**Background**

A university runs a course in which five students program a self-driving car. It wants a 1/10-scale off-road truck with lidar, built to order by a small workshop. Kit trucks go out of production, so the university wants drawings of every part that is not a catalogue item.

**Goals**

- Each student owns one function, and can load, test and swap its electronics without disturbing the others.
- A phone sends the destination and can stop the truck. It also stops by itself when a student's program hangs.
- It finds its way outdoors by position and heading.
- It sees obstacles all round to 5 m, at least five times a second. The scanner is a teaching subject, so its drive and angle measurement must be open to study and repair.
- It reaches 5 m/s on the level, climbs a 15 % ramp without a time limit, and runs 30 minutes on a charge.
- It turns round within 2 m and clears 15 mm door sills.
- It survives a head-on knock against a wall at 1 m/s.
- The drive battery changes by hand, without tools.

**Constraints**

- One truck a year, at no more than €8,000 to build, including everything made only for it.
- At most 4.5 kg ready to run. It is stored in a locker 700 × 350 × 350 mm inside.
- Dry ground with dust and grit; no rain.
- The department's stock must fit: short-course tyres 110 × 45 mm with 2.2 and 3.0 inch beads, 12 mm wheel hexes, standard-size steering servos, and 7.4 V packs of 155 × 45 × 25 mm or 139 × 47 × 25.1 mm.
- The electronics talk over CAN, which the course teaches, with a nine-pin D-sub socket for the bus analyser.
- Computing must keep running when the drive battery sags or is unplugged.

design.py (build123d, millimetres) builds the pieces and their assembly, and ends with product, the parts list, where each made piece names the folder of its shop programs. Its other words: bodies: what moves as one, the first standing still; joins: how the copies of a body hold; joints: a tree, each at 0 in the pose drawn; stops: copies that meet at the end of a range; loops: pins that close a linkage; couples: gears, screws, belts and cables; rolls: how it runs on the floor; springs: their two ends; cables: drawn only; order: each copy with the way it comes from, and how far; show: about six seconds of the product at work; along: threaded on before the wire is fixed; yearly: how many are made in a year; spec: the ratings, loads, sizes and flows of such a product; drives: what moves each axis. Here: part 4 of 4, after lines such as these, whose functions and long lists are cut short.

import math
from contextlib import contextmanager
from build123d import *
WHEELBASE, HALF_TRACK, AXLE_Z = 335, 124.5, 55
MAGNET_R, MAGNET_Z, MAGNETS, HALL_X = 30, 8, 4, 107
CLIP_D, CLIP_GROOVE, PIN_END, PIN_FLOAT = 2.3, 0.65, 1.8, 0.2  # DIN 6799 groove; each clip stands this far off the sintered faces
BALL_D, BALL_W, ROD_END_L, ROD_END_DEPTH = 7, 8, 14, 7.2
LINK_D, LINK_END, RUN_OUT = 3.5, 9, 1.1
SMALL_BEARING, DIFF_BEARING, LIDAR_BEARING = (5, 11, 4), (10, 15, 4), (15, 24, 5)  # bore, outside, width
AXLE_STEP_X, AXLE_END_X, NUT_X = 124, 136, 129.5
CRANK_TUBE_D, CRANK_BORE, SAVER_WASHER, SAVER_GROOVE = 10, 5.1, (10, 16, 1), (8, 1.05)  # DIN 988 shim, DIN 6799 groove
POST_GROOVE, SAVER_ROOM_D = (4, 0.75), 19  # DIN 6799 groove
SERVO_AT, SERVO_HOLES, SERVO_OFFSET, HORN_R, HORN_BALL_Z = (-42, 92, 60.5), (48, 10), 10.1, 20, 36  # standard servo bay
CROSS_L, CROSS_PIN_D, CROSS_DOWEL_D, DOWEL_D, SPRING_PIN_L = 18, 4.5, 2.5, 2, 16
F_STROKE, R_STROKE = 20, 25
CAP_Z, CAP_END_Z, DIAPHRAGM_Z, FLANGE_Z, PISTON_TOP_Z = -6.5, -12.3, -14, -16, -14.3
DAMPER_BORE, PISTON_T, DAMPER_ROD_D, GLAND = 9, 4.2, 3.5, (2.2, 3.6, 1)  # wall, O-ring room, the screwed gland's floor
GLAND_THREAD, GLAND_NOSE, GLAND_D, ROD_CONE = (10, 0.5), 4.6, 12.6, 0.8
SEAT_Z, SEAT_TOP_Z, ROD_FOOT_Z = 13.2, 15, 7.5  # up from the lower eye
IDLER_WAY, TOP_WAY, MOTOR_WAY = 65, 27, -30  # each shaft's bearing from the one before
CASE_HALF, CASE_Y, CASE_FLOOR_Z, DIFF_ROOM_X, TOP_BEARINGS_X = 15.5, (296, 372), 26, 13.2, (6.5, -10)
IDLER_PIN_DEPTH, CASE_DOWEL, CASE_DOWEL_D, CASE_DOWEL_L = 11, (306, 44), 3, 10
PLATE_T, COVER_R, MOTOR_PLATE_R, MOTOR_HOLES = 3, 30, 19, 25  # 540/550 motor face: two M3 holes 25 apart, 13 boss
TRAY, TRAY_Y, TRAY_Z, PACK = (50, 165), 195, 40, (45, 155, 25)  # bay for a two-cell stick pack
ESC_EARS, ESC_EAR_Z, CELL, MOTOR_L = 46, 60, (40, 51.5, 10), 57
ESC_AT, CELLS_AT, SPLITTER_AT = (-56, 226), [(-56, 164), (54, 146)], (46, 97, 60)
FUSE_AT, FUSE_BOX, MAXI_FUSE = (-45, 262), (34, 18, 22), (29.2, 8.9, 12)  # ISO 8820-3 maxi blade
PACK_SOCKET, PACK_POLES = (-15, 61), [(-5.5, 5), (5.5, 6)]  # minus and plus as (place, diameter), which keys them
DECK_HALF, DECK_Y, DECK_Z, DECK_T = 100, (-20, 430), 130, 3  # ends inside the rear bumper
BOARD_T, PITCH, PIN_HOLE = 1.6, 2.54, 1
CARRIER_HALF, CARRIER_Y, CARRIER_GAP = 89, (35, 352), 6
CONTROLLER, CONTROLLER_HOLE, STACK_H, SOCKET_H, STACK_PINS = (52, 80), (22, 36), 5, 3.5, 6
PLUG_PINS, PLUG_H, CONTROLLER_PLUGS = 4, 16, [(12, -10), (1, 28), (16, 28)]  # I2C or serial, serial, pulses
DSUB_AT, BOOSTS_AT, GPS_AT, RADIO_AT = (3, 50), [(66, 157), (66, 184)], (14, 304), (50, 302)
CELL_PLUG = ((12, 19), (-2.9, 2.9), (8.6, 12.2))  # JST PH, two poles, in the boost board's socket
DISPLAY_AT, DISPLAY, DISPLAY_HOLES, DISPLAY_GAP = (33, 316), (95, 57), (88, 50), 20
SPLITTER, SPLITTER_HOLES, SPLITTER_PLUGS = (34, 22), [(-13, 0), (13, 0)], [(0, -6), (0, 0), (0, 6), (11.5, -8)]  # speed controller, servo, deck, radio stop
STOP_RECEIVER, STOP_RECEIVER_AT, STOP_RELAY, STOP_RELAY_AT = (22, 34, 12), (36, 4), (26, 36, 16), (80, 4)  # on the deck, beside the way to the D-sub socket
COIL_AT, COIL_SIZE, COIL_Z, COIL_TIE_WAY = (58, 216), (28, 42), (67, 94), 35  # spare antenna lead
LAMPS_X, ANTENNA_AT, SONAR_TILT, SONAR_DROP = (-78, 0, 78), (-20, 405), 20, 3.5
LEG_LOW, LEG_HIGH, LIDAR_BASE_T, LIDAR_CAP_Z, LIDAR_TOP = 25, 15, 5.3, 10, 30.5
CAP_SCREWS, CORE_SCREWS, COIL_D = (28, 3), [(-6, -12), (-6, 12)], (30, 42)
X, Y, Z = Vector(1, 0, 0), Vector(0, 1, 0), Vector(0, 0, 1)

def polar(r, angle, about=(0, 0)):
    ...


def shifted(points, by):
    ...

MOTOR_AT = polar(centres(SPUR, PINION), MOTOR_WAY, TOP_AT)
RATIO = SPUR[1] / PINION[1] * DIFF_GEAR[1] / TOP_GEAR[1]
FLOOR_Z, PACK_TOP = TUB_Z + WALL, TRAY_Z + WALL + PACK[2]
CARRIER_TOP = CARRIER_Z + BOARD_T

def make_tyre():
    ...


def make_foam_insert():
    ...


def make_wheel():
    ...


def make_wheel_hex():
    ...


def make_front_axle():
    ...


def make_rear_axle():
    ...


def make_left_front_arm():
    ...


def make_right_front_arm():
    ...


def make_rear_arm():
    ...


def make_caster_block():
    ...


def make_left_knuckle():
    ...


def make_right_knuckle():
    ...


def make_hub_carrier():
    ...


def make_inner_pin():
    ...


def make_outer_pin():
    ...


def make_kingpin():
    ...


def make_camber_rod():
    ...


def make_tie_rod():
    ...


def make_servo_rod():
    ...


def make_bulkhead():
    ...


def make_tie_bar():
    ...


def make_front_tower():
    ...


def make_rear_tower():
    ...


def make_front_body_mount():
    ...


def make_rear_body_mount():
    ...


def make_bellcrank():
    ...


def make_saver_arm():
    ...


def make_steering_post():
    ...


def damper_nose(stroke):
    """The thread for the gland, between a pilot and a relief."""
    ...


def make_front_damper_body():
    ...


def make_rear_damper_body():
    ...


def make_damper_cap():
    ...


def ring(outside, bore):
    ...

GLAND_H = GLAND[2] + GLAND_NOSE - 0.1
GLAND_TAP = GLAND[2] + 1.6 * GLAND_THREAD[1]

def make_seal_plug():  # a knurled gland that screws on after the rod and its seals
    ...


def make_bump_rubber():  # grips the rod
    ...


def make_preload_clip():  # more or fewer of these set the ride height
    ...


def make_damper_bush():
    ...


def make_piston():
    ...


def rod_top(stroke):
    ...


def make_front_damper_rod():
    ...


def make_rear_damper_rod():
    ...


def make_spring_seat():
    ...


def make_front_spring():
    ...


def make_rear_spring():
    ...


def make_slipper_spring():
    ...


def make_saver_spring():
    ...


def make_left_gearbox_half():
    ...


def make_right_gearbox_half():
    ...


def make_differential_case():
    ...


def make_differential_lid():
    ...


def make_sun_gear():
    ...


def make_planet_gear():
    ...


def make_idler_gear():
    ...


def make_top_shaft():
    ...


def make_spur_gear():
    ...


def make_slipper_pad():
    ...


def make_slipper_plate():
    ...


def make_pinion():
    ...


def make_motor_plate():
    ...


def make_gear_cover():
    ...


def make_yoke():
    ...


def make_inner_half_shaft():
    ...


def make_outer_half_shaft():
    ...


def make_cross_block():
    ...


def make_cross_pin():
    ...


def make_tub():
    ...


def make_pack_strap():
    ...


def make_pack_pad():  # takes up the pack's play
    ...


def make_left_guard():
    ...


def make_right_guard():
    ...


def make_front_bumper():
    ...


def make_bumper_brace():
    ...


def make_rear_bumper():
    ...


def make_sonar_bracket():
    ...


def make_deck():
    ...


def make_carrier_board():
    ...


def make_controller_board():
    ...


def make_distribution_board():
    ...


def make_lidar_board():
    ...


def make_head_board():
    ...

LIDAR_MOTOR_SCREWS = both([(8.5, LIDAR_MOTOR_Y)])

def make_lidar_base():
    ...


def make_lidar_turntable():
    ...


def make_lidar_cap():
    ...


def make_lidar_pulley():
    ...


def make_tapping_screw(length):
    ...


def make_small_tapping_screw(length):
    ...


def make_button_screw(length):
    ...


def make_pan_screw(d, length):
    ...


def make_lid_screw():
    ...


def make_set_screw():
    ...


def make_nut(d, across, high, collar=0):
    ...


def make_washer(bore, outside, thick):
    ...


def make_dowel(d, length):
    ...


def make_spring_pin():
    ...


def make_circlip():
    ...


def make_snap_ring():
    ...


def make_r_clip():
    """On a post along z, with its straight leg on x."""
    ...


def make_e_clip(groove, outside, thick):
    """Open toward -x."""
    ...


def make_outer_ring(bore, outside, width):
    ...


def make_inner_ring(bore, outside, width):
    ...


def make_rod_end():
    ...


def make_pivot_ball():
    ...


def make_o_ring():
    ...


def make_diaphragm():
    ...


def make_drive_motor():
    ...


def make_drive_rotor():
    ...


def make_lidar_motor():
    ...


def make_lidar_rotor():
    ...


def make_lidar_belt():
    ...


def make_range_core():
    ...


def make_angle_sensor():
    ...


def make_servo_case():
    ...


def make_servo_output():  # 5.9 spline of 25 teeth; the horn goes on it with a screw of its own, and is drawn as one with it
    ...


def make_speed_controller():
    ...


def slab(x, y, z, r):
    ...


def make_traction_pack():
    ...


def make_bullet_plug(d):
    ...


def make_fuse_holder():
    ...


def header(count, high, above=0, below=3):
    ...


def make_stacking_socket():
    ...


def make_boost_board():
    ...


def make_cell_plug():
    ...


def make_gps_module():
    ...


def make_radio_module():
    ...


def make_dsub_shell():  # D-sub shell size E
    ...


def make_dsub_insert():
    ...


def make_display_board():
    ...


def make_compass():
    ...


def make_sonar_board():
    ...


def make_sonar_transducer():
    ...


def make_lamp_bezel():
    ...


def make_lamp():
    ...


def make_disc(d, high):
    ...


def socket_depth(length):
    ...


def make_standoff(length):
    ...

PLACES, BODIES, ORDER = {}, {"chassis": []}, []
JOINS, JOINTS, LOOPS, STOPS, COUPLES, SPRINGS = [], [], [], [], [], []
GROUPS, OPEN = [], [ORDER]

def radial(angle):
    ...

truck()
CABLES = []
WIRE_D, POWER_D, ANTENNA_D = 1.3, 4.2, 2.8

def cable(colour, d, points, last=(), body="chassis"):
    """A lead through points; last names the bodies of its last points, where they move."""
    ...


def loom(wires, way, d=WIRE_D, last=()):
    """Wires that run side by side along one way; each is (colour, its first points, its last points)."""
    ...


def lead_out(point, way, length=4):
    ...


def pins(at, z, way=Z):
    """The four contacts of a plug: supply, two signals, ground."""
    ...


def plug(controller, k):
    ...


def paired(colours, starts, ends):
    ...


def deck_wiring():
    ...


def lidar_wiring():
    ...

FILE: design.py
def chassis_wiring():
    to_esc, to_servo, to_deck, to_stop = (pins(at, SPLITTER_AT[2] + BOARD_T + PLUG_H) for at in shifted(SPLITTER_PLUGS, SPLITTER_AT))
    loom(paired((None, "white", "#1e8fd0", "black"), plug("motor", 2), to_deck), [(80, 262, 171), (93, 220, 156), (104, 182, 139), (104, 170, 127), (90, 150, 110), (54, 112, 94)])
    (x, y), z = STOP_RELAY_AT, DECK_Z + DECK_T + 7
    receiver_side, relay_side = STOP_RECEIVER_AT[0] + STOP_RECEIVER[0] / 2, x - STOP_RELAY[0] / 2
    stop = [lead_out((relay_side, y - 14 + PITCH * k, z), -X) for k in range(PLUG_PINS)]  # supply, pulses in and out, ground; over the deck's front edge
    loom(paired(("red", "white", "yellow", "black"), stop, to_stop), [(57, -17, 140), (56, -26, 131), (54, -18, 120), (45, 5, 111), (45, 32, 108), (52, 62, 102), (57, 80, 92)])
    for k, colour in enumerate(("red", "white", "black")):
        cable(colour, WIRE_D, [*lead_out((receiver_side, y + 4 + PITCH * k, z), X), *lead_out((relay_side, y + 4 + PITCH * k, z), -X)[::-1]])
    hall = [lead_out((HALL_X, WHEELBASE + y, AXLE_Z + MAGNET_R), -X, 7) for y in (-1.2, 0, 0, 1.2)]
    loom(paired(("black", "black", None, "black"), plug("motor", 1), hall), [(66, 277, 174), (90, 289, 163), (110, 297, 139), (104, 288, 123), (88, 305, 112), (92, 330, 92)], 1.1, ["left rear carrier"] * 3)

    ends = lambda x, y, z, way, gap: [lead_out(Vector(x, y, z) + way.cross(Z) * side * gap / 2, way, 1.5 * gap) for side in (-1, 1)]
    (right_x, right_y), (left_x, left_y) = CELLS_AT
    boosts = [ends(x + CELL_PLUG[0][1], y, CARRIER_TOP + 10.4, X, 2) for x, y in BOOSTS_AT]
    loom(paired(("black", "black"), ends(left_x, left_y - CELL[1] / 2, FLOOR_Z + 7, -Y, 2), boosts[0]), [(62, 113, 67), (74, 118, 88), (88, 136, 116), (103, 148, 127), (104, 152, 138), (95, 156, 149)])
    loom(paired(("red", "red"), ends(right_x - 10, right_y - CELL[1] / 2, FLOOR_Z + 7, -Y, 2), boosts[1]), [(-67, 128, 70), (-66, 104, 98), (-30, 76, 106), (36, 82, 110), (58, 150, 120), (66, 222, 120), (100, 236, 117), (126, 223, 118), (112, 212, 137), (96, 189, 150)])

    # inside the tub, where no lead crosses the pack
    x, y = ESC_AT
    three = lambda x, y, z, way: [lead_out((x + dx, y, z), way) for dx in (-1.4, 0, 0, 1.4)]
    loom(paired(("red", "white", None, "black"), three(x, y - 26, FLOOR_Z + 13, -Y), to_esc), [(-60, 186, 72), (-62, 132, 76), (-60, 104, 92), (-30, 80, 96), (22, 82, 92), (42, 89, 88)])
    loom(paired(("red", "white", None, "black"), three(SERVO_AT[0], SERVO_AT[1] + SERVO_OFFSET + 20.2, SERVO_AT[2] + 22, Y), to_servo), [(-42, 131, 88), (-40, 122, 95), (-24, 94, 98), (18, 90, 96), (38, 96, 92)])
    minus, plus = (lead_out((PACK_SOCKET[0], TRAY_Y + PACK_SOCKET[1] + dy, PACK_TOP + 10), Z, 5) for dy, _ in PACK_POLES)
    fuse_in, fuse_out = (lead_out((FUSE_AT[0] + side * 12, FUSE_AT[1] - 5.5, FLOOR_Z + FUSE_BOX[2]), Z, 5) for side in (-1, 1))
    esc_minus, esc_plus, *to_motor = (lead_out((x + dx, y + 21.5, FLOOR_Z + 17), Z, 8) for dx in (13, 5, -5, -13))
    cable("red", POWER_D, [*plus, (-22, 259, 95), (-37, 257, 101), (-51, 256.5, 95), *fuse_in[::-1]])
    cable("red", POWER_D, [*fuse_out, (-35, 254, 89), (-42, 251.5, 93), (-49, 249, 88), *esc_plus[::-1]])
    cable("black", POWER_D, [*minus, (-20, 247, 92), (-30, 243, 95), (-39, 244, 89), *esc_minus[::-1]])
    brushes = [lead_out(Vector(MOTOR_L + 4 - CASE_HALF, *MOTOR_AT) + radial(MOTOR_WAY + 90) * side * 12, X, 5) for side in (1, -1)]
    way = [(-68, 257, 95), (-56, 276, 105), (-28, 290, 112), (0, 305, 119), (22, 345, 120), (54, 374, 104), (64, 385, 80)]
    loom(paired(("red", "black"), to_motor, brushes), way, POWER_D)


def antenna_wiring():
    """The spare lead lies coiled in the tub."""
    (x, y), (a, b), (low, high), turns = COIL_AT, COIL_SIZE, COIL_Z, 11
    coil = []
    for k in range(8 * turns + 1):
        u, v = polar(1, COIL_TIE_WAY + 45 * k)
        wander = (1.6 + 1.2 * (k % 8 > 0)) * math.cos(math.radians(22.5 * k))
        coil.append((x + (a + wander) * u, y + (b + wander) * v, high - (high - low) * k / (8 * turns)))
    deck = DECK_Z + DECK_T + ANTENNA_D
    start = [*lead_out((ANTENNA_AT[0], ANTENNA_AT[1] - 19, deck), -Y, 6), (0, 370, deck), (72, 369, deck), (94, 350, deck), (95, 296, deck), (103, 278, 133), (100, 262, 120), (96, 240, 108), (96, 222, 99)]  # over the edge ahead of the rear tyre
    end = [(62, 250, 68), (46, 228, 78), (56, 228, 104), (88, 252, 122), (106, 268, 129), (100, 296, 139), (92, 326, 145), (72, 332, 150), (45, 341, 151), (27, 341, 150), (GPS_AT[0] + 8, GPS_AT[1] + 28.5, CARRIER_TOP + 6)]
    cable("black", ANTENNA_D, [*start, *coil, *end])
    tie = [(5, high + 3), (7, 80), (5, low), (0, low - 3), (-5, low), (-7, 80), (-5, high), (0, high + 4), (6, high + 2), (9, high + 9)]
    u, v = polar(1, COIL_TIE_WAY)
    cable("#d6e021", 2.2, [(x + (a + out) * u, y + (b + out) * v, z) for out, z in tie])  # the tie round it


for wiring in (deck_wiring, lidar_wiring, chassis_wiring, antenna_wiring):
    wiring()


def copies(piece, shape):
    return [at * shape for at in PLACES[piece]]


if __name__ == "__main__":
    assembly = Compound(children=[
        *copies("Tub", make_tub()),  # Tub
        *copies("Left guard", make_left_guard()),  # Left guard
        *copies("Right guard", make_right_guard()),  # Right guard
        *copies("Pack strap", make_pack_strap()),  # Pack strap
        *copies("Pack pad", make_pack_pad()),  # Pack pad
        *copies("Bulkhead", make_bulkhead()),  # Bulkhead
        *copies("Tie bar", make_tie_bar()),  # Tie bar
        *copies("Front tower", make_front_tower()),  # Front tower
        *copies("Rear tower", make_rear_tower()),  # Rear tower
        *copies("Front body mount", make_front_body_mount()),  # Front body mount
        *copies("Rear body mount", make_rear_body_mount()),  # Rear body mount
        *copies("Front bumper", make_front_bumper()),  # Front bumper
        *copies("Bumper brace", make_bumper_brace()),  # Bumper brace
        *copies("Rear bumper", make_rear_bumper()),  # Rear bumper
        *copies("Sonar bracket", make_sonar_bracket()),  # Sonar bracket
        *copies("Left front arm", make_left_front_arm()),  # Left front arm
        *copies("Right front arm", make_right_front_arm()),  # Right front arm
        *copies("Rear arm", make_rear_arm()),  # Rear arm
        *copies("Caster block", make_caster_block()),  # Caster block
        *copies("Left knuckle", make_left_knuckle()),  # Left knuckle
        *copies("Right knuckle", make_right_knuckle()),  # Right knuckle
        *copies("Hub carrier", make_hub_carrier()),  # Hub carrier
        *copies("Inner pin", make_inner_pin()),  # Inner pin
        *copies("Outer pin", make_outer_pin()),  # Outer pin
        *copies("Kingpin", make_kingpin()),  # Kingpin
        *copies("Camber rod", make_camber_rod()),  # Camber rod
        *copies("Tie rod", make_tie_rod()),  # Tie rod
        *copies("Servo rod", make_servo_rod()),  # Servo rod
        *copies("Bellcrank", make_bellcrank()),  # Bellcrank
        *copies("Saver arm", make_saver_arm()),  # Saver arm
        *copies("Saver spring", make_saver_spring()),  # Saver spring

        *copies("Steering post", make_steering_post()),  # Steering post
        *copies("Front damper body", make_front_damper_body()),  # Front damper body
        *copies("Rear damper body", make_rear_damper_body()),  # Rear damper body
        *copies("Damper cap", make_damper_cap()),  # Damper cap
        *copies("Seal plug", make_seal_plug()),  # Seal plug
        *copies("Piston", make_piston()),  # Piston
        *copies("Front damper rod", make_front_damper_rod()),  # Front damper rod
        *copies("Rear damper rod", make_rear_damper_rod()),  # Rear damper rod
        *copies("Spring seat", make_spring_seat()),  # Spring seat
        *copies("Bump rubber", make_bump_rubber()),  # Bump rubber
        *copies("Preload clip", make_preload_clip()),  # Preload clip
        *copies("Damper bush", make_damper_bush()),  # Damper bush
        *copies("Front spring", make_front_spring()),  # Front spring
        *copies("Rear spring", make_rear_spring()),  # Rear spring
        *copies("Front axle", make_front_axle()),  # Front axle
        *copies("Rear axle", make_rear_axle()),  # Rear axle
        *copies("Wheel hex", make_wheel_hex()),  # Wheel hex
        *copies("Wheel", make_wheel()),  # Wheel
        *copies("Tyre", make_tyre()),  # Tyre
        *copies("Foam insert", make_foam_insert()),  # Foam insert
        *copies("Left gearbox half", make_left_gearbox_half()),  # Left gearbox half
        *copies("Right gearbox half", make_right_gearbox_half()),  # Right gearbox half
        *copies("Differential case", make_differential_case()),  # Differential case
        *copies("Differential lid", make_differential_lid()),  # Differential lid
        *copies("Sun gear", make_sun_gear()),  # Sun gear
        *copies("Planet gear", make_planet_gear()),  # Planet gear
        *copies("Idler gear", make_idler_gear()),  # Idler gear
        *copies("Top shaft", make_top_shaft()),  # Top shaft
        *copies("Pinion", make_pinion()),  # Pinion
        *copies("Spur gear", make_spur_gear()),  # Spur gear
        *copies("Slipper plate", make_slipper_plate()),  # Slipper plate
        *copies("Slipper pad", make_slipper_pad()),  # Slipper pad
        *copies("Slipper spring", make_slipper_spring()),  # Slipper spring
        *copies("Motor plate", make_motor_plate()),  # Motor plate
        *copies("Gear cover", make_gear_cover()),  # Gear cover
        *copies("Yoke", make_yoke()),  # Yoke
        *copies("Inner half-shaft", make_inner_half_shaft()),  # Inner half-shaft
        *copies("Outer half-shaft", make_outer_half_shaft()),  # Outer half-shaft
        *copies("Cross block", make_cross_block()),  # Cross block
        *copies("Cross pin", make_cross_pin()),  # Cross pin
        *copies("Deck", make_deck()),  # Deck
        *copies("Carrier board", make_carrier_board()),  # Carrier board
        *copies("Controller board", make_controller_board()),  # Controller board
        *copies("Distribution board", make_distribution_board()),  # Distribution board
        *copies("Lidar board", make_lidar_board()),  # Lidar board
        *copies("Head board", make_head_board()),  # Head board
        *copies("Lidar base", make_lidar_base()),  # Lidar base
        *copies("Lidar turntable", make_lidar_turntable()),  # Lidar turntable
        *copies("Lidar cap", make_lidar_cap()),  # Lidar cap
        *copies("Lidar pulley", make_lidar_pulley()),  # Lidar pulley
        *copies("Tapping screw 9.5", make_tapping_screw(9.5)),  # Tapping screw 9.5
        *copies("Tapping screw 13", make_tapping_screw(13)),  # Tapping screw 13
        *copies("Tapping screw 16", make_tapping_screw(16)),  # Tapping screw 16
        *copies("Tapping screw 19", make_tapping_screw(19)),  # Tapping screw 19
        *copies("Tapping screw 25", make_tapping_screw(25)),  # Tapping screw 25
        *copies("Tapping screw 32", make_tapping_screw(32)),  # Tapping screw 32
        *copies("Core screw", make_small_tapping_screw(9.5)),  # Core screw
        *copies("Cap screw", make_small_tapping_screw(9.5)),  # Cap screw
        *copies("Compass screw", make_pan_screw(3, 6)),  # Compass screw
        *copies("Button screw", make_button_screw(6)),  # Button screw
        *copies("Post screw", make_button_screw(12)),  # Post screw
        *copies("Board screw", make_pan_screw(3, 6)),  # Board screw
        *copies("Controller screw", make_pan_screw(3, 5)),  # Controller screw
        *copies("Lidar motor screw", make_pan_screw(2, 4)),  # Lidar motor screw
        *copies("Lid screw", make_lid_screw()),  # Lid screw
        *copies("Set screw", make_set_screw()),  # Set screw
        *copies("Board nut", make_nut(3, 5.5, 2.4)),  # Board nut
        *copies("Locknut", make_nut(4, 7, 3.2, 1.8)),  # Locknut
        *copies("Slipper washer", make_washer(4.3, 9, 0.8)),  # Slipper washer
        *copies("Drive pin", make_dowel(DOWEL_D, 10)),  # Drive pin
        *copies("Cross dowel", make_dowel(CROSS_DOWEL_D, CROSS_L)),  # Cross dowel
        *copies("Case dowel", make_dowel(CASE_DOWEL_D, CASE_DOWEL_L)),  # Case dowel
        *copies("Spring pin", make_spring_pin()),  # Spring pin
        *copies("Circlip", make_circlip()),  # Circlip
        *copies("Snap ring", make_snap_ring()),  # Snap ring
        *copies("Strap clip", make_r_clip()),  # Strap clip
        *copies("Idler pin", make_dowel(5, 20)),  # Idler pin
        *copies("Pin clip", make_e_clip(CLIP_D, 6, 0.6)),  # Pin clip
        *copies("Saver clip", make_e_clip(SAVER_GROOVE[0], 16, 1)),  # Saver clip
        *copies("Saver washer", make_washer(*SAVER_WASHER)),  # Saver washer
        *copies("Post clip", make_e_clip(POST_GROOVE[0], 9, 0.7)),  # Post clip
        *copies("Rod seal", make_o_ring()),  # Rod seal
        *copies("Wheel magnet", make_disc(6, 2)),  # Wheel magnet
        *copies("Small bearing outer ring", make_outer_ring(*SMALL_BEARING)),  # Small bearing outer ring
        *copies("Small bearing inner ring", make_inner_ring(*SMALL_BEARING)),  # Small bearing inner ring
        *copies("Differential bearing outer ring", make_outer_ring(*DIFF_BEARING)),  # Differential bearing outer ring
        *copies("Differential bearing inner ring", make_inner_ring(*DIFF_BEARING)),  # Differential bearing inner ring
        *copies("Lidar bearing outer ring", make_outer_ring(*LIDAR_BEARING)),  # Lidar bearing outer ring
        *copies("Lidar bearing inner ring", make_inner_ring(*LIDAR_BEARING)),  # Lidar bearing inner ring
        *copies("Rod end", make_rod_end()),  # Rod end
        *copies("Pivot ball", make_pivot_ball()),  # Pivot ball
        *copies("Diaphragm", make_diaphragm()),  # Diaphragm
        *copies("Drive motor", make_drive_motor()),  # Drive motor
        *copies("Drive rotor", make_drive_rotor()),  # Drive rotor
        *copies("Lidar motor", make_lidar_motor()),  # Lidar motor
        *copies("Lidar rotor", make_lidar_rotor()),  # Lidar rotor
        *copies("Lidar belt", make_lidar_belt()),  # Lidar belt
        *copies("Range core", make_range_core()),  # Range core
        *copies("Power coil", ring([(COIL_D[1] / 2, 0), (COIL_D[1] / 2, 1.5)], COIL_D[0])),  # Power coil
        *copies("Angle sensor", make_angle_sensor()),  # Angle sensor
        *copies("Servo case", make_servo_case()),  # Servo case
        *copies("Servo output", make_servo_output()),  # Servo output
        *copies("Speed controller", make_speed_controller()),  # Speed controller
        *copies("Fuse holder", make_fuse_holder()),  # Fuse holder
        *copies("Minus plug", make_bullet_plug(PACK_POLES[0][1])),  # Minus plug
        *copies("Plus plug", make_bullet_plug(PACK_POLES[1][1])),  # Plus plug
        *copies("Traction pack", make_traction_pack()),  # Traction pack
        *copies("Logic cell", slab(*CELL, 3)),  # Logic cell
        *copies("Boost board", make_boost_board()),  # Boost board
        *copies("Cell plug", make_cell_plug()),  # Cell plug
        *copies("GPS module", make_gps_module()),  # GPS module
        *copies("Radio module", make_radio_module()),  # Radio module
        *copies("GPS antenna", slab(34, 38, 12, 6)),  # GPS antenna
        *copies("Display board", make_display_board()),  # Display board
        *copies("Display glass", slab(70, 50, 1, 0.6)),  # Display glass
        *copies("Compass", make_compass()),  # Compass
        *copies("Sonar board", make_sonar_board()),  # Sonar board
        *copies("Sonar transducer", make_sonar_transducer()),  # Sonar transducer
        *copies("Hall sensor", make_disc(4, 22)),  # Hall sensor
        *copies("Lamp bezel", make_lamp_bezel()),  # Lamp bezel
        *copies("Lamp", make_lamp()),  # Lamp
        *copies("D-sub shell", make_dsub_shell()),  # D-sub shell
        *copies("D-sub insert", make_dsub_insert()),  # D-sub insert
        *copies("Plug", header(PLUG_PINS, PLUG_H)),  # Plug
        *copies("Stacking header", header(STACK_PINS, STACK_H - SOCKET_H, 3, SOCKET_H - 0.3)),  # Stacking header
        *copies("Stacking socket", make_stacking_socket()),  # Stacking socket
        *copies("Standoff 5", make_standoff(STACK_H)),  # Standoff 5
        *copies("Standoff 6", make_standoff(CARRIER_GAP)),  # Standoff 6
        *copies("Standoff 15", make_standoff(LEG_HIGH)),  # Standoff 15
        *copies("Standoff 20", make_standoff(DISPLAY_GAP)),  # Standoff 20
        *copies("Standoff 25", make_standoff(LEG_LOW)),  # Standoff 25
        *copies("Stop receiver", slab(*STOP_RECEIVER, 2)),  # Stop receiver
        *copies("Stop relay", slab(*STOP_RELAY, 2)),  # Stop relay
    ])

PA12, POM, ALU, BRASS, INOX, STEEL, WIRE = "PA12", "acetal (POM)", "aluminium 6061-T6", "brass C360", "stainless steel 303", "alloy steel 42CrMo4", "spring steel"
GEAR_STEEL, HARD_ALU = "case-hardening steel 16MnCr5", "aluminium 7075-T6"
BLACK, GREY = "#1d1e21 plastic", "#4d5357 plastic"
MR115, B6700 = "ball bearing MR115ZZ 5 x 11 x 4", "ball bearing 6700ZZ 10 x 15 x 4"
ROD_END = "nylon rod end M3 with 7 mm hollow pivot ball"
MOTOR_550 = "brushed DC motor 550, 12 turns, fan-cooled, 7.4 V, 20000 rpm, 0.3 N m stall"
MOTOR_300 = "spindle motor, brushed DC, 24.4 mm can, 5 V 0.5 W, 5000 rpm"
MOTOR_TORQUE, MOTOR_RPM, EFFICIENCY = 0.045, 20000, 0.9  # continuous N m, free speed, and the gearing's efficiency
SERVO = "hobby servo standard, digital, sealed, 6 V, 0.9 N m, with horn"
DISPLAY_UNIT = "serial display module 3.2 inch 240 x 320, 5 V 150 mA"
SONAR_UNIT = "ultrasonic range sensor module 5 V 2 mA, 6.4 m"
LAMP = "white LED 5 mm 20 mA in chrome holder"
DSUB = "D-sub connector 9-way, female, right-angle"


def made(folder, material, finish, **more):
    return {"folder": folder, "material": material, "finish": finish, **more}


def unit(name, material, finish, grams, **more):
    return {"bought": name, "material": material, "finish": finish, "grams": grams, **more}


def thread(male, d, pitch, a, b, x=0):
    return {"male": male, "d": d, "pitch": pitch, "from": [x, 0, a], "to": [x, 0, b]}


def rod_threads(stroke):
    return [thread(True, 3, 0.5, ROD_FOOT_Z, SEAT_TOP_Z - ROD_CONE / 2), thread(True, 3, 0.5, rod_top(stroke), rod_top(stroke) - PISTON_T + RUN_OUT)]


def body_threads(stroke):
    nose = damper_nose(stroke)
    return [thread(False, 12, 1, CAP_Z, CAP_END_Z), thread(True, *GLAND_THREAD, nose[1][1], nose[3][1])]


def standoff(length):
    threads = [thread(True, 3, 0.5, 0, -6), thread(False, 3, 0.5, length, length - socket_depth(length))]
    return unit(f"male-female hexagon standoff M3 x {length} + 6, 4.8 across flats, brass", "brass", "brass", round(0.17 * length, 1), threads=threads)


product = {
    "name": "Autonomous 1/10-scale truck with lidar",
    "yearly": 1,
    "pieces": {
        "Tub": made("tub", PA12, GREY),
        "Left guard": made("left_guard", PA12, BLACK),
        "Right guard": made("right_guard", PA12, BLACK),
        "Pack strap": made("pack_strap", PA12, BLACK),
        "Pack pad": made("pack_pad", "foam", "grey foam"),
        "Bulkhead": made("bulkhead", PA12, GREY),
        "Tie bar": made("tie_bar", ALU, "aluminium"),
        "Front tower": made("front_tower", PA12, BLACK),
        "Rear tower": made("rear_tower", PA12, BLACK),
        "Front body mount": made("front_body_mount", PA12, BLACK),
        "Rear body mount": made("rear_body_mount", PA12, BLACK),
        "Front bumper": made("front_bumper", PA12, BLACK),
        "Bumper brace": made("bumper_brace", PA12, BLACK),
        "Rear bumper": made("rear_bumper", PA12, BLACK),
        "Sonar bracket": made("sonar_bracket", PA12, "white plastic"),
        "Left front arm": made("left_front_arm", PA12, BLACK),
        "Right front arm": made("right_front_arm", PA12, BLACK),
        "Rear arm": made("rear_arm", PA12, BLACK),
        "Caster block": made("caster_block", PA12, BLACK),
        "Left knuckle": made("left_knuckle", PA12, BLACK),
        "Right knuckle": made("right_knuckle", PA12, BLACK),
        "Hub carrier": made("hub_carrier", PA12, BLACK),
        "Inner pin": made("inner_pin", INOX, "stainless steel"),
        "Outer pin": made("outer_pin", INOX, "stainless steel"),
        "Kingpin": made("kingpin", INOX, "stainless steel"),
        "Camber rod": made("camber_rod", INOX, "stainless steel"),
        "Tie rod": made("tie_rod", INOX, "stainless steel"),
        "Servo rod": made("servo_rod", INOX, "stainless steel"),
        "Bellcrank": made("bellcrank", PA12, BLACK),
        "Saver arm": made("saver_arm", PA12, BLACK),
        "Saver spring": made("saver_spring", WIRE, "blackened steel"),
        "Steering post": made("steering_post", INOX, "stainless steel"),
        "Front damper body": made("front_damper_body", POM, BLACK, threads=body_threads(F_STROKE)),
        "Rear damper body": made("rear_damper_body", POM, BLACK, threads=body_threads(R_STROKE)),
        "Damper cap": made("damper_cap", POM, BLACK, threads=[thread(True, 12, 1, CAP_END_Z + 1, CAP_Z - 1.6)]),
        "Seal plug": made("seal_plug", POM, BLACK, threads=[thread(False, *GLAND_THREAD, GLAND_H, GLAND_TAP)]),
        "Piston": made("piston", BRASS, "brass", threads=[thread(False, 3, 0.5, RUN_OUT, PISTON_T)]),
        "Front damper rod": made("front_damper_rod", INOX, "stainless steel", threads=rod_threads(F_STROKE)),
        "Rear damper rod": made("rear_damper_rod", INOX, "stainless steel", threads=rod_threads(R_STROKE)),
        "Spring seat": made("spring_seat", PA12, BLACK),
        "Bump rubber": made("bump_rubber", "rubber NBR", "black rubber"),
        "Preload clip": made("preload_clip", PA12, BLACK),
        "Damper bush": made("damper_bush", STEEL, "blackened steel"),
        "Front spring": made("front_spring", WIRE, "white paint"),
        "Rear spring": made("rear_spring", WIRE, "white paint"),
        "Front axle": made("front_axle", STEEL, "blackened steel", threads=[thread(True, 4, 0.7, AXLE_END_X, AXLE_STEP_X + 2)]),
        "Rear axle": made("rear_axle", STEEL, "blackened steel", threads=[thread(True, 4, 0.7, AXLE_END_X, AXLE_STEP_X + 2)]),
        "Wheel hex": made("wheel_hex", ALU, "aluminium"),
        "Wheel": made("wheel", PA12, "silver paint"),
        "Tyre": unit("short-course tyre 110 x 45, mud-terrain tread, 2.2 and 3.0 inch beads", "rubber NR", "black rubber", 82),
        "Foam insert": unit("foam insert for a short-course tyre", "foam", "grey foam", 14),
        "Left gearbox half": made("left_gearbox_half", PA12, BLACK),
        "Right gearbox half": made("right_gearbox_half", PA12, BLACK),
        "Differential case": made("differential_case", GEAR_STEEL, "steel"),
        "Differential lid": made("differential_lid", ALU, "aluminium"),
        "Sun gear": made("sun_gear", STEEL, "steel"),
        "Planet gear": made("planet_gear", STEEL, "steel"),
        "Idler gear": made("idler_gear", GEAR_STEEL, "steel"),
        "Top shaft": made("top_shaft", GEAR_STEEL, "steel"),
        "Pinion": made("pinion", GEAR_STEEL, "steel"),
        "Spur gear": made("spur_gear", POM, BLACK),
        "Slipper plate": made("slipper_plate", HARD_ALU, "aluminium"),
        "Slipper pad": made("slipper_pad", "cork", "cork"),
        "Slipper spring": made("slipper_spring", WIRE, "blackened steel"),
        "Motor plate": made("motor_plate", ALU, "aluminium"),
        "Gear cover": made("gear_cover", PA12, BLACK),
        "Yoke": made("yoke", PA12, BLACK),
        "Inner half-shaft": made("inner_half_shaft", PA12, BLACK),
        "Outer half-shaft": made("outer_half_shaft", PA12, BLACK),
        "Cross block": made("cross_block", STEEL, "blackened steel"),
        "Cross pin": made("cross_pin", STEEL, "blackened steel"),
        "Deck": made("deck", "acrylic", "#b9c6dc plastic"),
        "Carrier board": made("carrier_board", "FR4", "#b0663a plastic"),
        "Controller board": made("controller_board", "FR4", "#6b2a22 plastic"),
        "Distribution board": made("distribution_board", "FR4", "green plastic"),
        "Lidar board": made("lidar_board", "FR4", "#23402e plastic"),
        "Head board": made("head_board", "FR4", "green plastic"),
        "Lidar base": made("lidar_base", PA12, BLACK),
        "Lidar turntable": made("lidar_turntable", PA12, BLACK),
        "Lidar cap": made("lidar_cap", PA12, BLACK),
        "Lidar pulley": made("lidar_pulley", BRASS, "brass"),
        "Tapping screw 9.5": {"bought": "TAPPING 2.9x9.5", "finish": "blackened steel"},
        "Tapping screw 13": {"bought": "TAPPING 2.9x13", "finish": "blackened steel"},
        "Tapping screw 16": {"bought": "TAPPING 2.9x16", "finish": "blackened steel"},
        "Tapping screw 19": {"bought": "TAPPING 2.9x19", "finish": "blackened steel"},
        "Tapping screw 25": {"bought": "TAPPING 2.9x25", "finish": "blackened steel"},
        "Tapping screw 32": {"bought": "TAPPING 2.9x32", "finish": "blackened steel"},
        "Core screw": {"bought": "TAPPING 2.2x9.5", "finish": "blackened steel"},
        "Cap screw": {"bought": "TAPPING 2.2x9.5", "finish": "blackened steel"},
        "Compass screw": {"bought": "ISO7045 M3x6", "material": "brass", "finish": "brass"},
        "Button screw": {"bought": "ISO7380 M3x6", "finish": "blackened steel"},
        "Post screw": {"bought": "ISO7380 M3x12", "finish": "blackened steel"},
        "Board screw": {"bought": "ISO7045 M3x6"},
        "Controller screw": {"bought": "ISO7045 M3x5"},
        "Lidar motor screw": {"bought": "ISO7045 M2x4"},
        "Lid screw": {"bought": "ISO4762 M2x8"},
        "Set screw": {"bought": "ISO4026 M3x3"},
        "Board nut": {"bought": "ISO4032 M3"},
        "Locknut": {"bought": "ISO10511 M4"},
        "Slipper washer": {"bought": "ISO7089 M4"},
        "Drive pin": {"bought": "ISO2338 2x10"},
        "Cross dowel": {"bought": "ISO2338 2.5x18"},
        "Case dowel": {"bought": "ISO2338 3x10"},
        "Spring pin": unit("slotted spring pin ISO 8752 2 x 16, heavy duty, 2.82 kN", "spring steel", "blackened steel", 0.24, flexible=True),
        "Circlip": unit("shaft circlip DIN 471 15 x 1, groove 14.3 x 1.1", "spring steel", "blackened steel", 0.72),
        "Snap ring": unit("round wire snap ring DIN 7993 B24, in a bore 24, wire 2", "spring steel", "blackened steel", 1.6),
        "Strap clip": unit("R-clip 1.6 mm, for 6 to 8 mm pin, DIN11024, zinc-plated", "spring steel", "zinc steel", 1.34, flexible=True),
        "Idler pin": {"bought": "ISO2338 5x20"},  # tolerance h8, so that the idler's bearings slide on and keep their play
        "Pin clip": {"bought": "DIN6799 2.3"},
        "Saver clip": {"bought": "DIN6799 8"},
        "Saver washer": unit("shim ring DIN 988 10 x 16 x 1", "steel", "steel", 0.96),
        "Post clip": {"bought": "DIN6799 4"},
        "Rod seal": {"bought": "ORING 3.5x1.5"},
        "Wheel magnet": {"bought": "MAGNET 6x2"},
        "Small bearing outer ring": unit(MR115, "bearing steel", "steel", 1.1),
        "Small bearing inner ring": unit(MR115, "bearing steel", "steel", 0.5),
        "Differential bearing outer ring": unit(B6700, "bearing steel", "steel", 1.2),
        "Differential bearing inner ring": unit(B6700, "bearing steel", "steel", 0.7),
        "Lidar bearing outer ring": {"bought": "BEARING 6802"},
        "Lidar bearing inner ring": {"bought": "BEARING 6802"},
        "Rod end": unit(ROD_END, "PA6", BLACK, 0.4, threads=[{"male": False, "d": 3, "pitch": 0.5, "from": [ROD_END_L, 0, 0], "to": [ROD_END_L - ROD_END_DEPTH, 0, 0]}]),
        "Pivot ball": unit(ROD_END, "steel", "steel", 1),
        "Diaphragm": unit("rolling damper diaphragm 11 x 2, 0.3 ml", "rubber NBR", "black rubber", 0.2),
        "Drive motor": unit(MOTOR_550, "steel", "zinc steel", 225, threads=[thread(False, 3, 0.5, 0, -4, x) for x in (-MOTOR_HOLES / 2, MOTOR_HOLES / 2)]),
        "Drive rotor": unit(MOTOR_550, "steel", "steel", 4.6),
        "Lidar motor": unit(MOTOR_300, "steel", "zinc steel", 21.6, threads=[thread(False, 2, 0.4, 0, -3, x) for x, _ in LIDAR_MOTOR_SCREWS]),
        "Lidar rotor": unit(MOTOR_300, "steel", "steel", 0.3),
        "Lidar belt": unit("round drive belt 1.5 mm, endless, 225 long", "rubber", "black rubber", 0.5, flexible=True),
        "Range core": unit("laser triangulation range module 5 V 0.7 W, 0.15 to 6 m, 5 V serial output", "FR4", BLACK, 22),
        "Power coil": unit("flat wireless power coil 42 x 30, 24 uH, 1.5 A", "copper", "copper", 5),
        "Angle sensor": unit("slotted optical interrupter, 3 mm gap", "plastic", BLACK, 0.4),
        "Servo case": unit(SERVO, "PA6-GF30", "#1b2c4e plastic", 42),
        "Servo output": unit(SERVO, "PA6-GF30", BLACK, 3),
        "Speed controller": unit("reversing brushed speed controller 7.4 V 100 A peak, 6 V 2 A regulator, on/off switch, low-voltage and thermal cut-out, drag brake in neutral and on lost pulses", "ABS", "#27406e plastic", 79),
        "Fuse holder": unit("maxi blade fuse 70 A 32 V in its holder", "PA6", BLACK, 24),
        "Minus plug": unit("bullet plug 5 mm, 90 A, with insulating grip", "brass", BLACK, 3.5),
        "Plus plug": unit("bullet plug 6 mm, 120 A, with insulating grip", "brass", "red plastic", 4.5),
        "Traction pack": unit("lithium polymer battery pack 2S 7.4 V 7600 mAh 25C in a hard case with sockets, protection and thermistor", "lithium polymer", "#26262a plastic", 370),
        "Logic cell": unit("lithium polymer pouch cell 104050, 3.7 V, 2200 mAh, with protection board and thermistor", "lithium polymer", "silver foil", 41),
        "Boost board": unit("boost converter module 3.7 V to 5 V 1 A, with USB cell charger and enable pin", "FR4", "#1d2733 plastic", 6),
        "Cell plug": unit("keyed crimp plug JST PH, 2 poles, 2 A", "PA6", "white plastic", 0.2),
        "GPS module": unit("GPS receiver module 5 V 25 mA with backup cell", "FR4", "#1f3f78 plastic", 9),
        "Radio module": unit("Bluetooth serial module 5 V 40 mA", "FR4", "#1f3f78 plastic", 4),
        "GPS antenna": unit("active GPS patch antenna with 3 m lead", "ABS", BLACK, 60),
        "Display board": unit(DISPLAY_UNIT, "FR4", "white plastic", 38),
        "Display glass": unit(DISPLAY_UNIT, "glass", "#a9b7c2 paint", 12),
        "Compass": unit("tilt-compensated compass module 5 V 25 mA with plug", "FR4", "#1c2622 plastic", 4),
        "Sonar board": unit(SONAR_UNIT, "FR4", "#1f6b45 plastic", 2),
        "Sonar transducer": unit(SONAR_UNIT, "ABS", BLACK, 2.3),
        "Hall sensor": unit("Hall sensor 5 V, potted barrel 4 x 22", "epoxy", BLACK, 1),
        "Lamp bezel": unit(LAMP, "brass", "chrome", 3),
        "Lamp": unit(LAMP, "epoxy", "clear", 0.4),
        "D-sub shell": unit(DSUB, "steel", "#c9b684 paint", 4),
        "D-sub insert": unit(DSUB, "PBT-GF30", BLACK, 5),
        "Plug": unit("pin header 1x4 with keyed crimp plug, 2.54 mm pitch, 3 A", "brass", BLACK, 0.7),
        "Stacking header": unit("low-profile board-stacking pin strip 1x6, 2.54 mm pitch", "brass", BLACK, 0.3),
        "Stacking socket": unit("low-profile board-stacking socket strip 1x6, 2.54 mm pitch", "brass", BLACK, 0.3),
        "Standoff 5": standoff(STACK_H),
        "Standoff 6": standoff(CARRIER_GAP),
        "Standoff 15": standoff(LEG_HIGH),
        "Standoff 20": standoff(DISPLAY_GAP),
        "Standoff 25": standoff(LEG_LOW),
        "Stop receiver": unit("hobby radio receiver 2.4 GHz, 6 V, with failsafe, and its hand-held transmitter with a switch channel", "ABS", BLACK, 10),
        "Stop relay": unit("radio-control relay switch 6 V, normally open, off when its signal is lost", "ABS", GREY, 18),
    },
    "bodies": BODIES,
    "joins": JOINS,
    "joints": JOINTS,
    "stops": STOPS,
    "loops": LOOPS,
    "couples": COUPLES,
    "springs": SPRINGS,
    "rolls": {"along": [0, -1, 0], "wheels": [[body, name] for body, names in BODIES.items() for name in names if name.startswith("Tyre")], "driven_by": "left rear wheel"},  # both rear wheels are driven, through the differential
    "drives": [
        {"joint": "final drive", "by": ["Drive motor-1", "Drive rotor-1"], "rated": round(MOTOR_TORQUE * RATIO * EFFICIENCY, 2), "peak": 3.4, "speed": round(MOTOR_RPM * 6 / RATIO)},  # the slipper limits the peak
        {"joint": "steering", "by": ["Servo case-1", "Servo output-1"], "rated": 0.3, "peak": 0.9, "speed": 350},
        {"joint": "lidar head", "by": ["Lidar motor-1", "Lidar rotor-1"], "rated": 0.0035, "peak": 0.015, "speed": 3600},
    ],
    # Rails. 7.4 V, 100 A peak: traction pack, by two bullet plugs, a 70 A maxi fuse and 12 AWG leads to the speed controller, whose button switches off drive and steering.
    #     The slipper lets go at 63 A and the motor stalls at 85 A, 120% of the fuse, so the fuse opens on a short circuit only.
    #   6 V, 2 A: the speed controller's regulator, by its three-wire lead to the distribution board, and on to the servo and the radio stop.
    #   5 V, 1 A: first cell and boost board, through a fuse on the carrier board, to controllers, transceivers, modules, sensors and lamps.
    #   5 V, 0.17 A in the lidar's head: the turning coil, through the head board's series capacitor, rectifier, reservoir and regulator, to the range core.
    #   3.3 V, 0.1 A: a regulator on each controller.
    # Drive motor: two 12 AWG leads from the speed controller, which also brakes. Throttle and steering pulses: motor controller, by the loom over the left deck edge to the distribution board.
    # From there the throttle pulses go through the stop relay's contact and back, by the loom over the front deck edge; with that plug pulled there is no drive.
    # Lidar motor and power coil: transistors on the lidar board, two leads each. The distance controller sets the scan rate, or stops the head, by pulses on the red lead of the lidar's supply loom.
    # Hall sensor and display: motor controller, a loom each. Sonar: distance controller, sleeved loom. Compass: position controller, mast loom.
    # GPS and radio: serial looms to the position and bridge controllers. Lamps: a transistor on the carrier board, switched by the master, taped loom.
    # All five controllers share the CAN bus on the carrier board; their firmware is loaded afterwards. Without pulses the speed controller goes to neutral and brakes:
    #   a stop from the phone, a lost CAN heartbeat, the motor controller's watchdog and stall limit, and the radio stop's relay each end them.
    "cables": CABLES,
    "order": GROUPS + ORDER,
    "show": [
        {"move": {"lidar head": 360}, "seconds": 0.6, "steady": True},
        {"move": {"final drive": 200, "left rear arm": 3, "right rear arm": 3, "lidar head": 1080}, "seconds": 1.2, "steady": True},
        {"move": {"steering": 40, "left front arm": 4.5, "left rear arm": 0, "right rear arm": 0, "final drive": 280, "lidar head": 1620}, "seconds": 0.9},
        {"move": {"steering": 0, "left front arm": 0, "final drive": 360, "lidar head": 2160}, "seconds": 0.9},
        {"move": {"steering": -40, "right front arm": 4.5, "right rear arm": 8, "final drive": 440, "lidar head": 2700}, "seconds": 0.9},
        {"move": {"steering": 0, "right front arm": 0, "right rear arm": 0, "final drive": 520, "lidar head": 3240}, "seconds": 0.9},
        {"move": {"final drive": 600, "lidar head": 3600}, "seconds": 0.6},
    ],
    "spec": {"grams": 3700, "volts": 7.4, "size": [None, 296, None]},
}
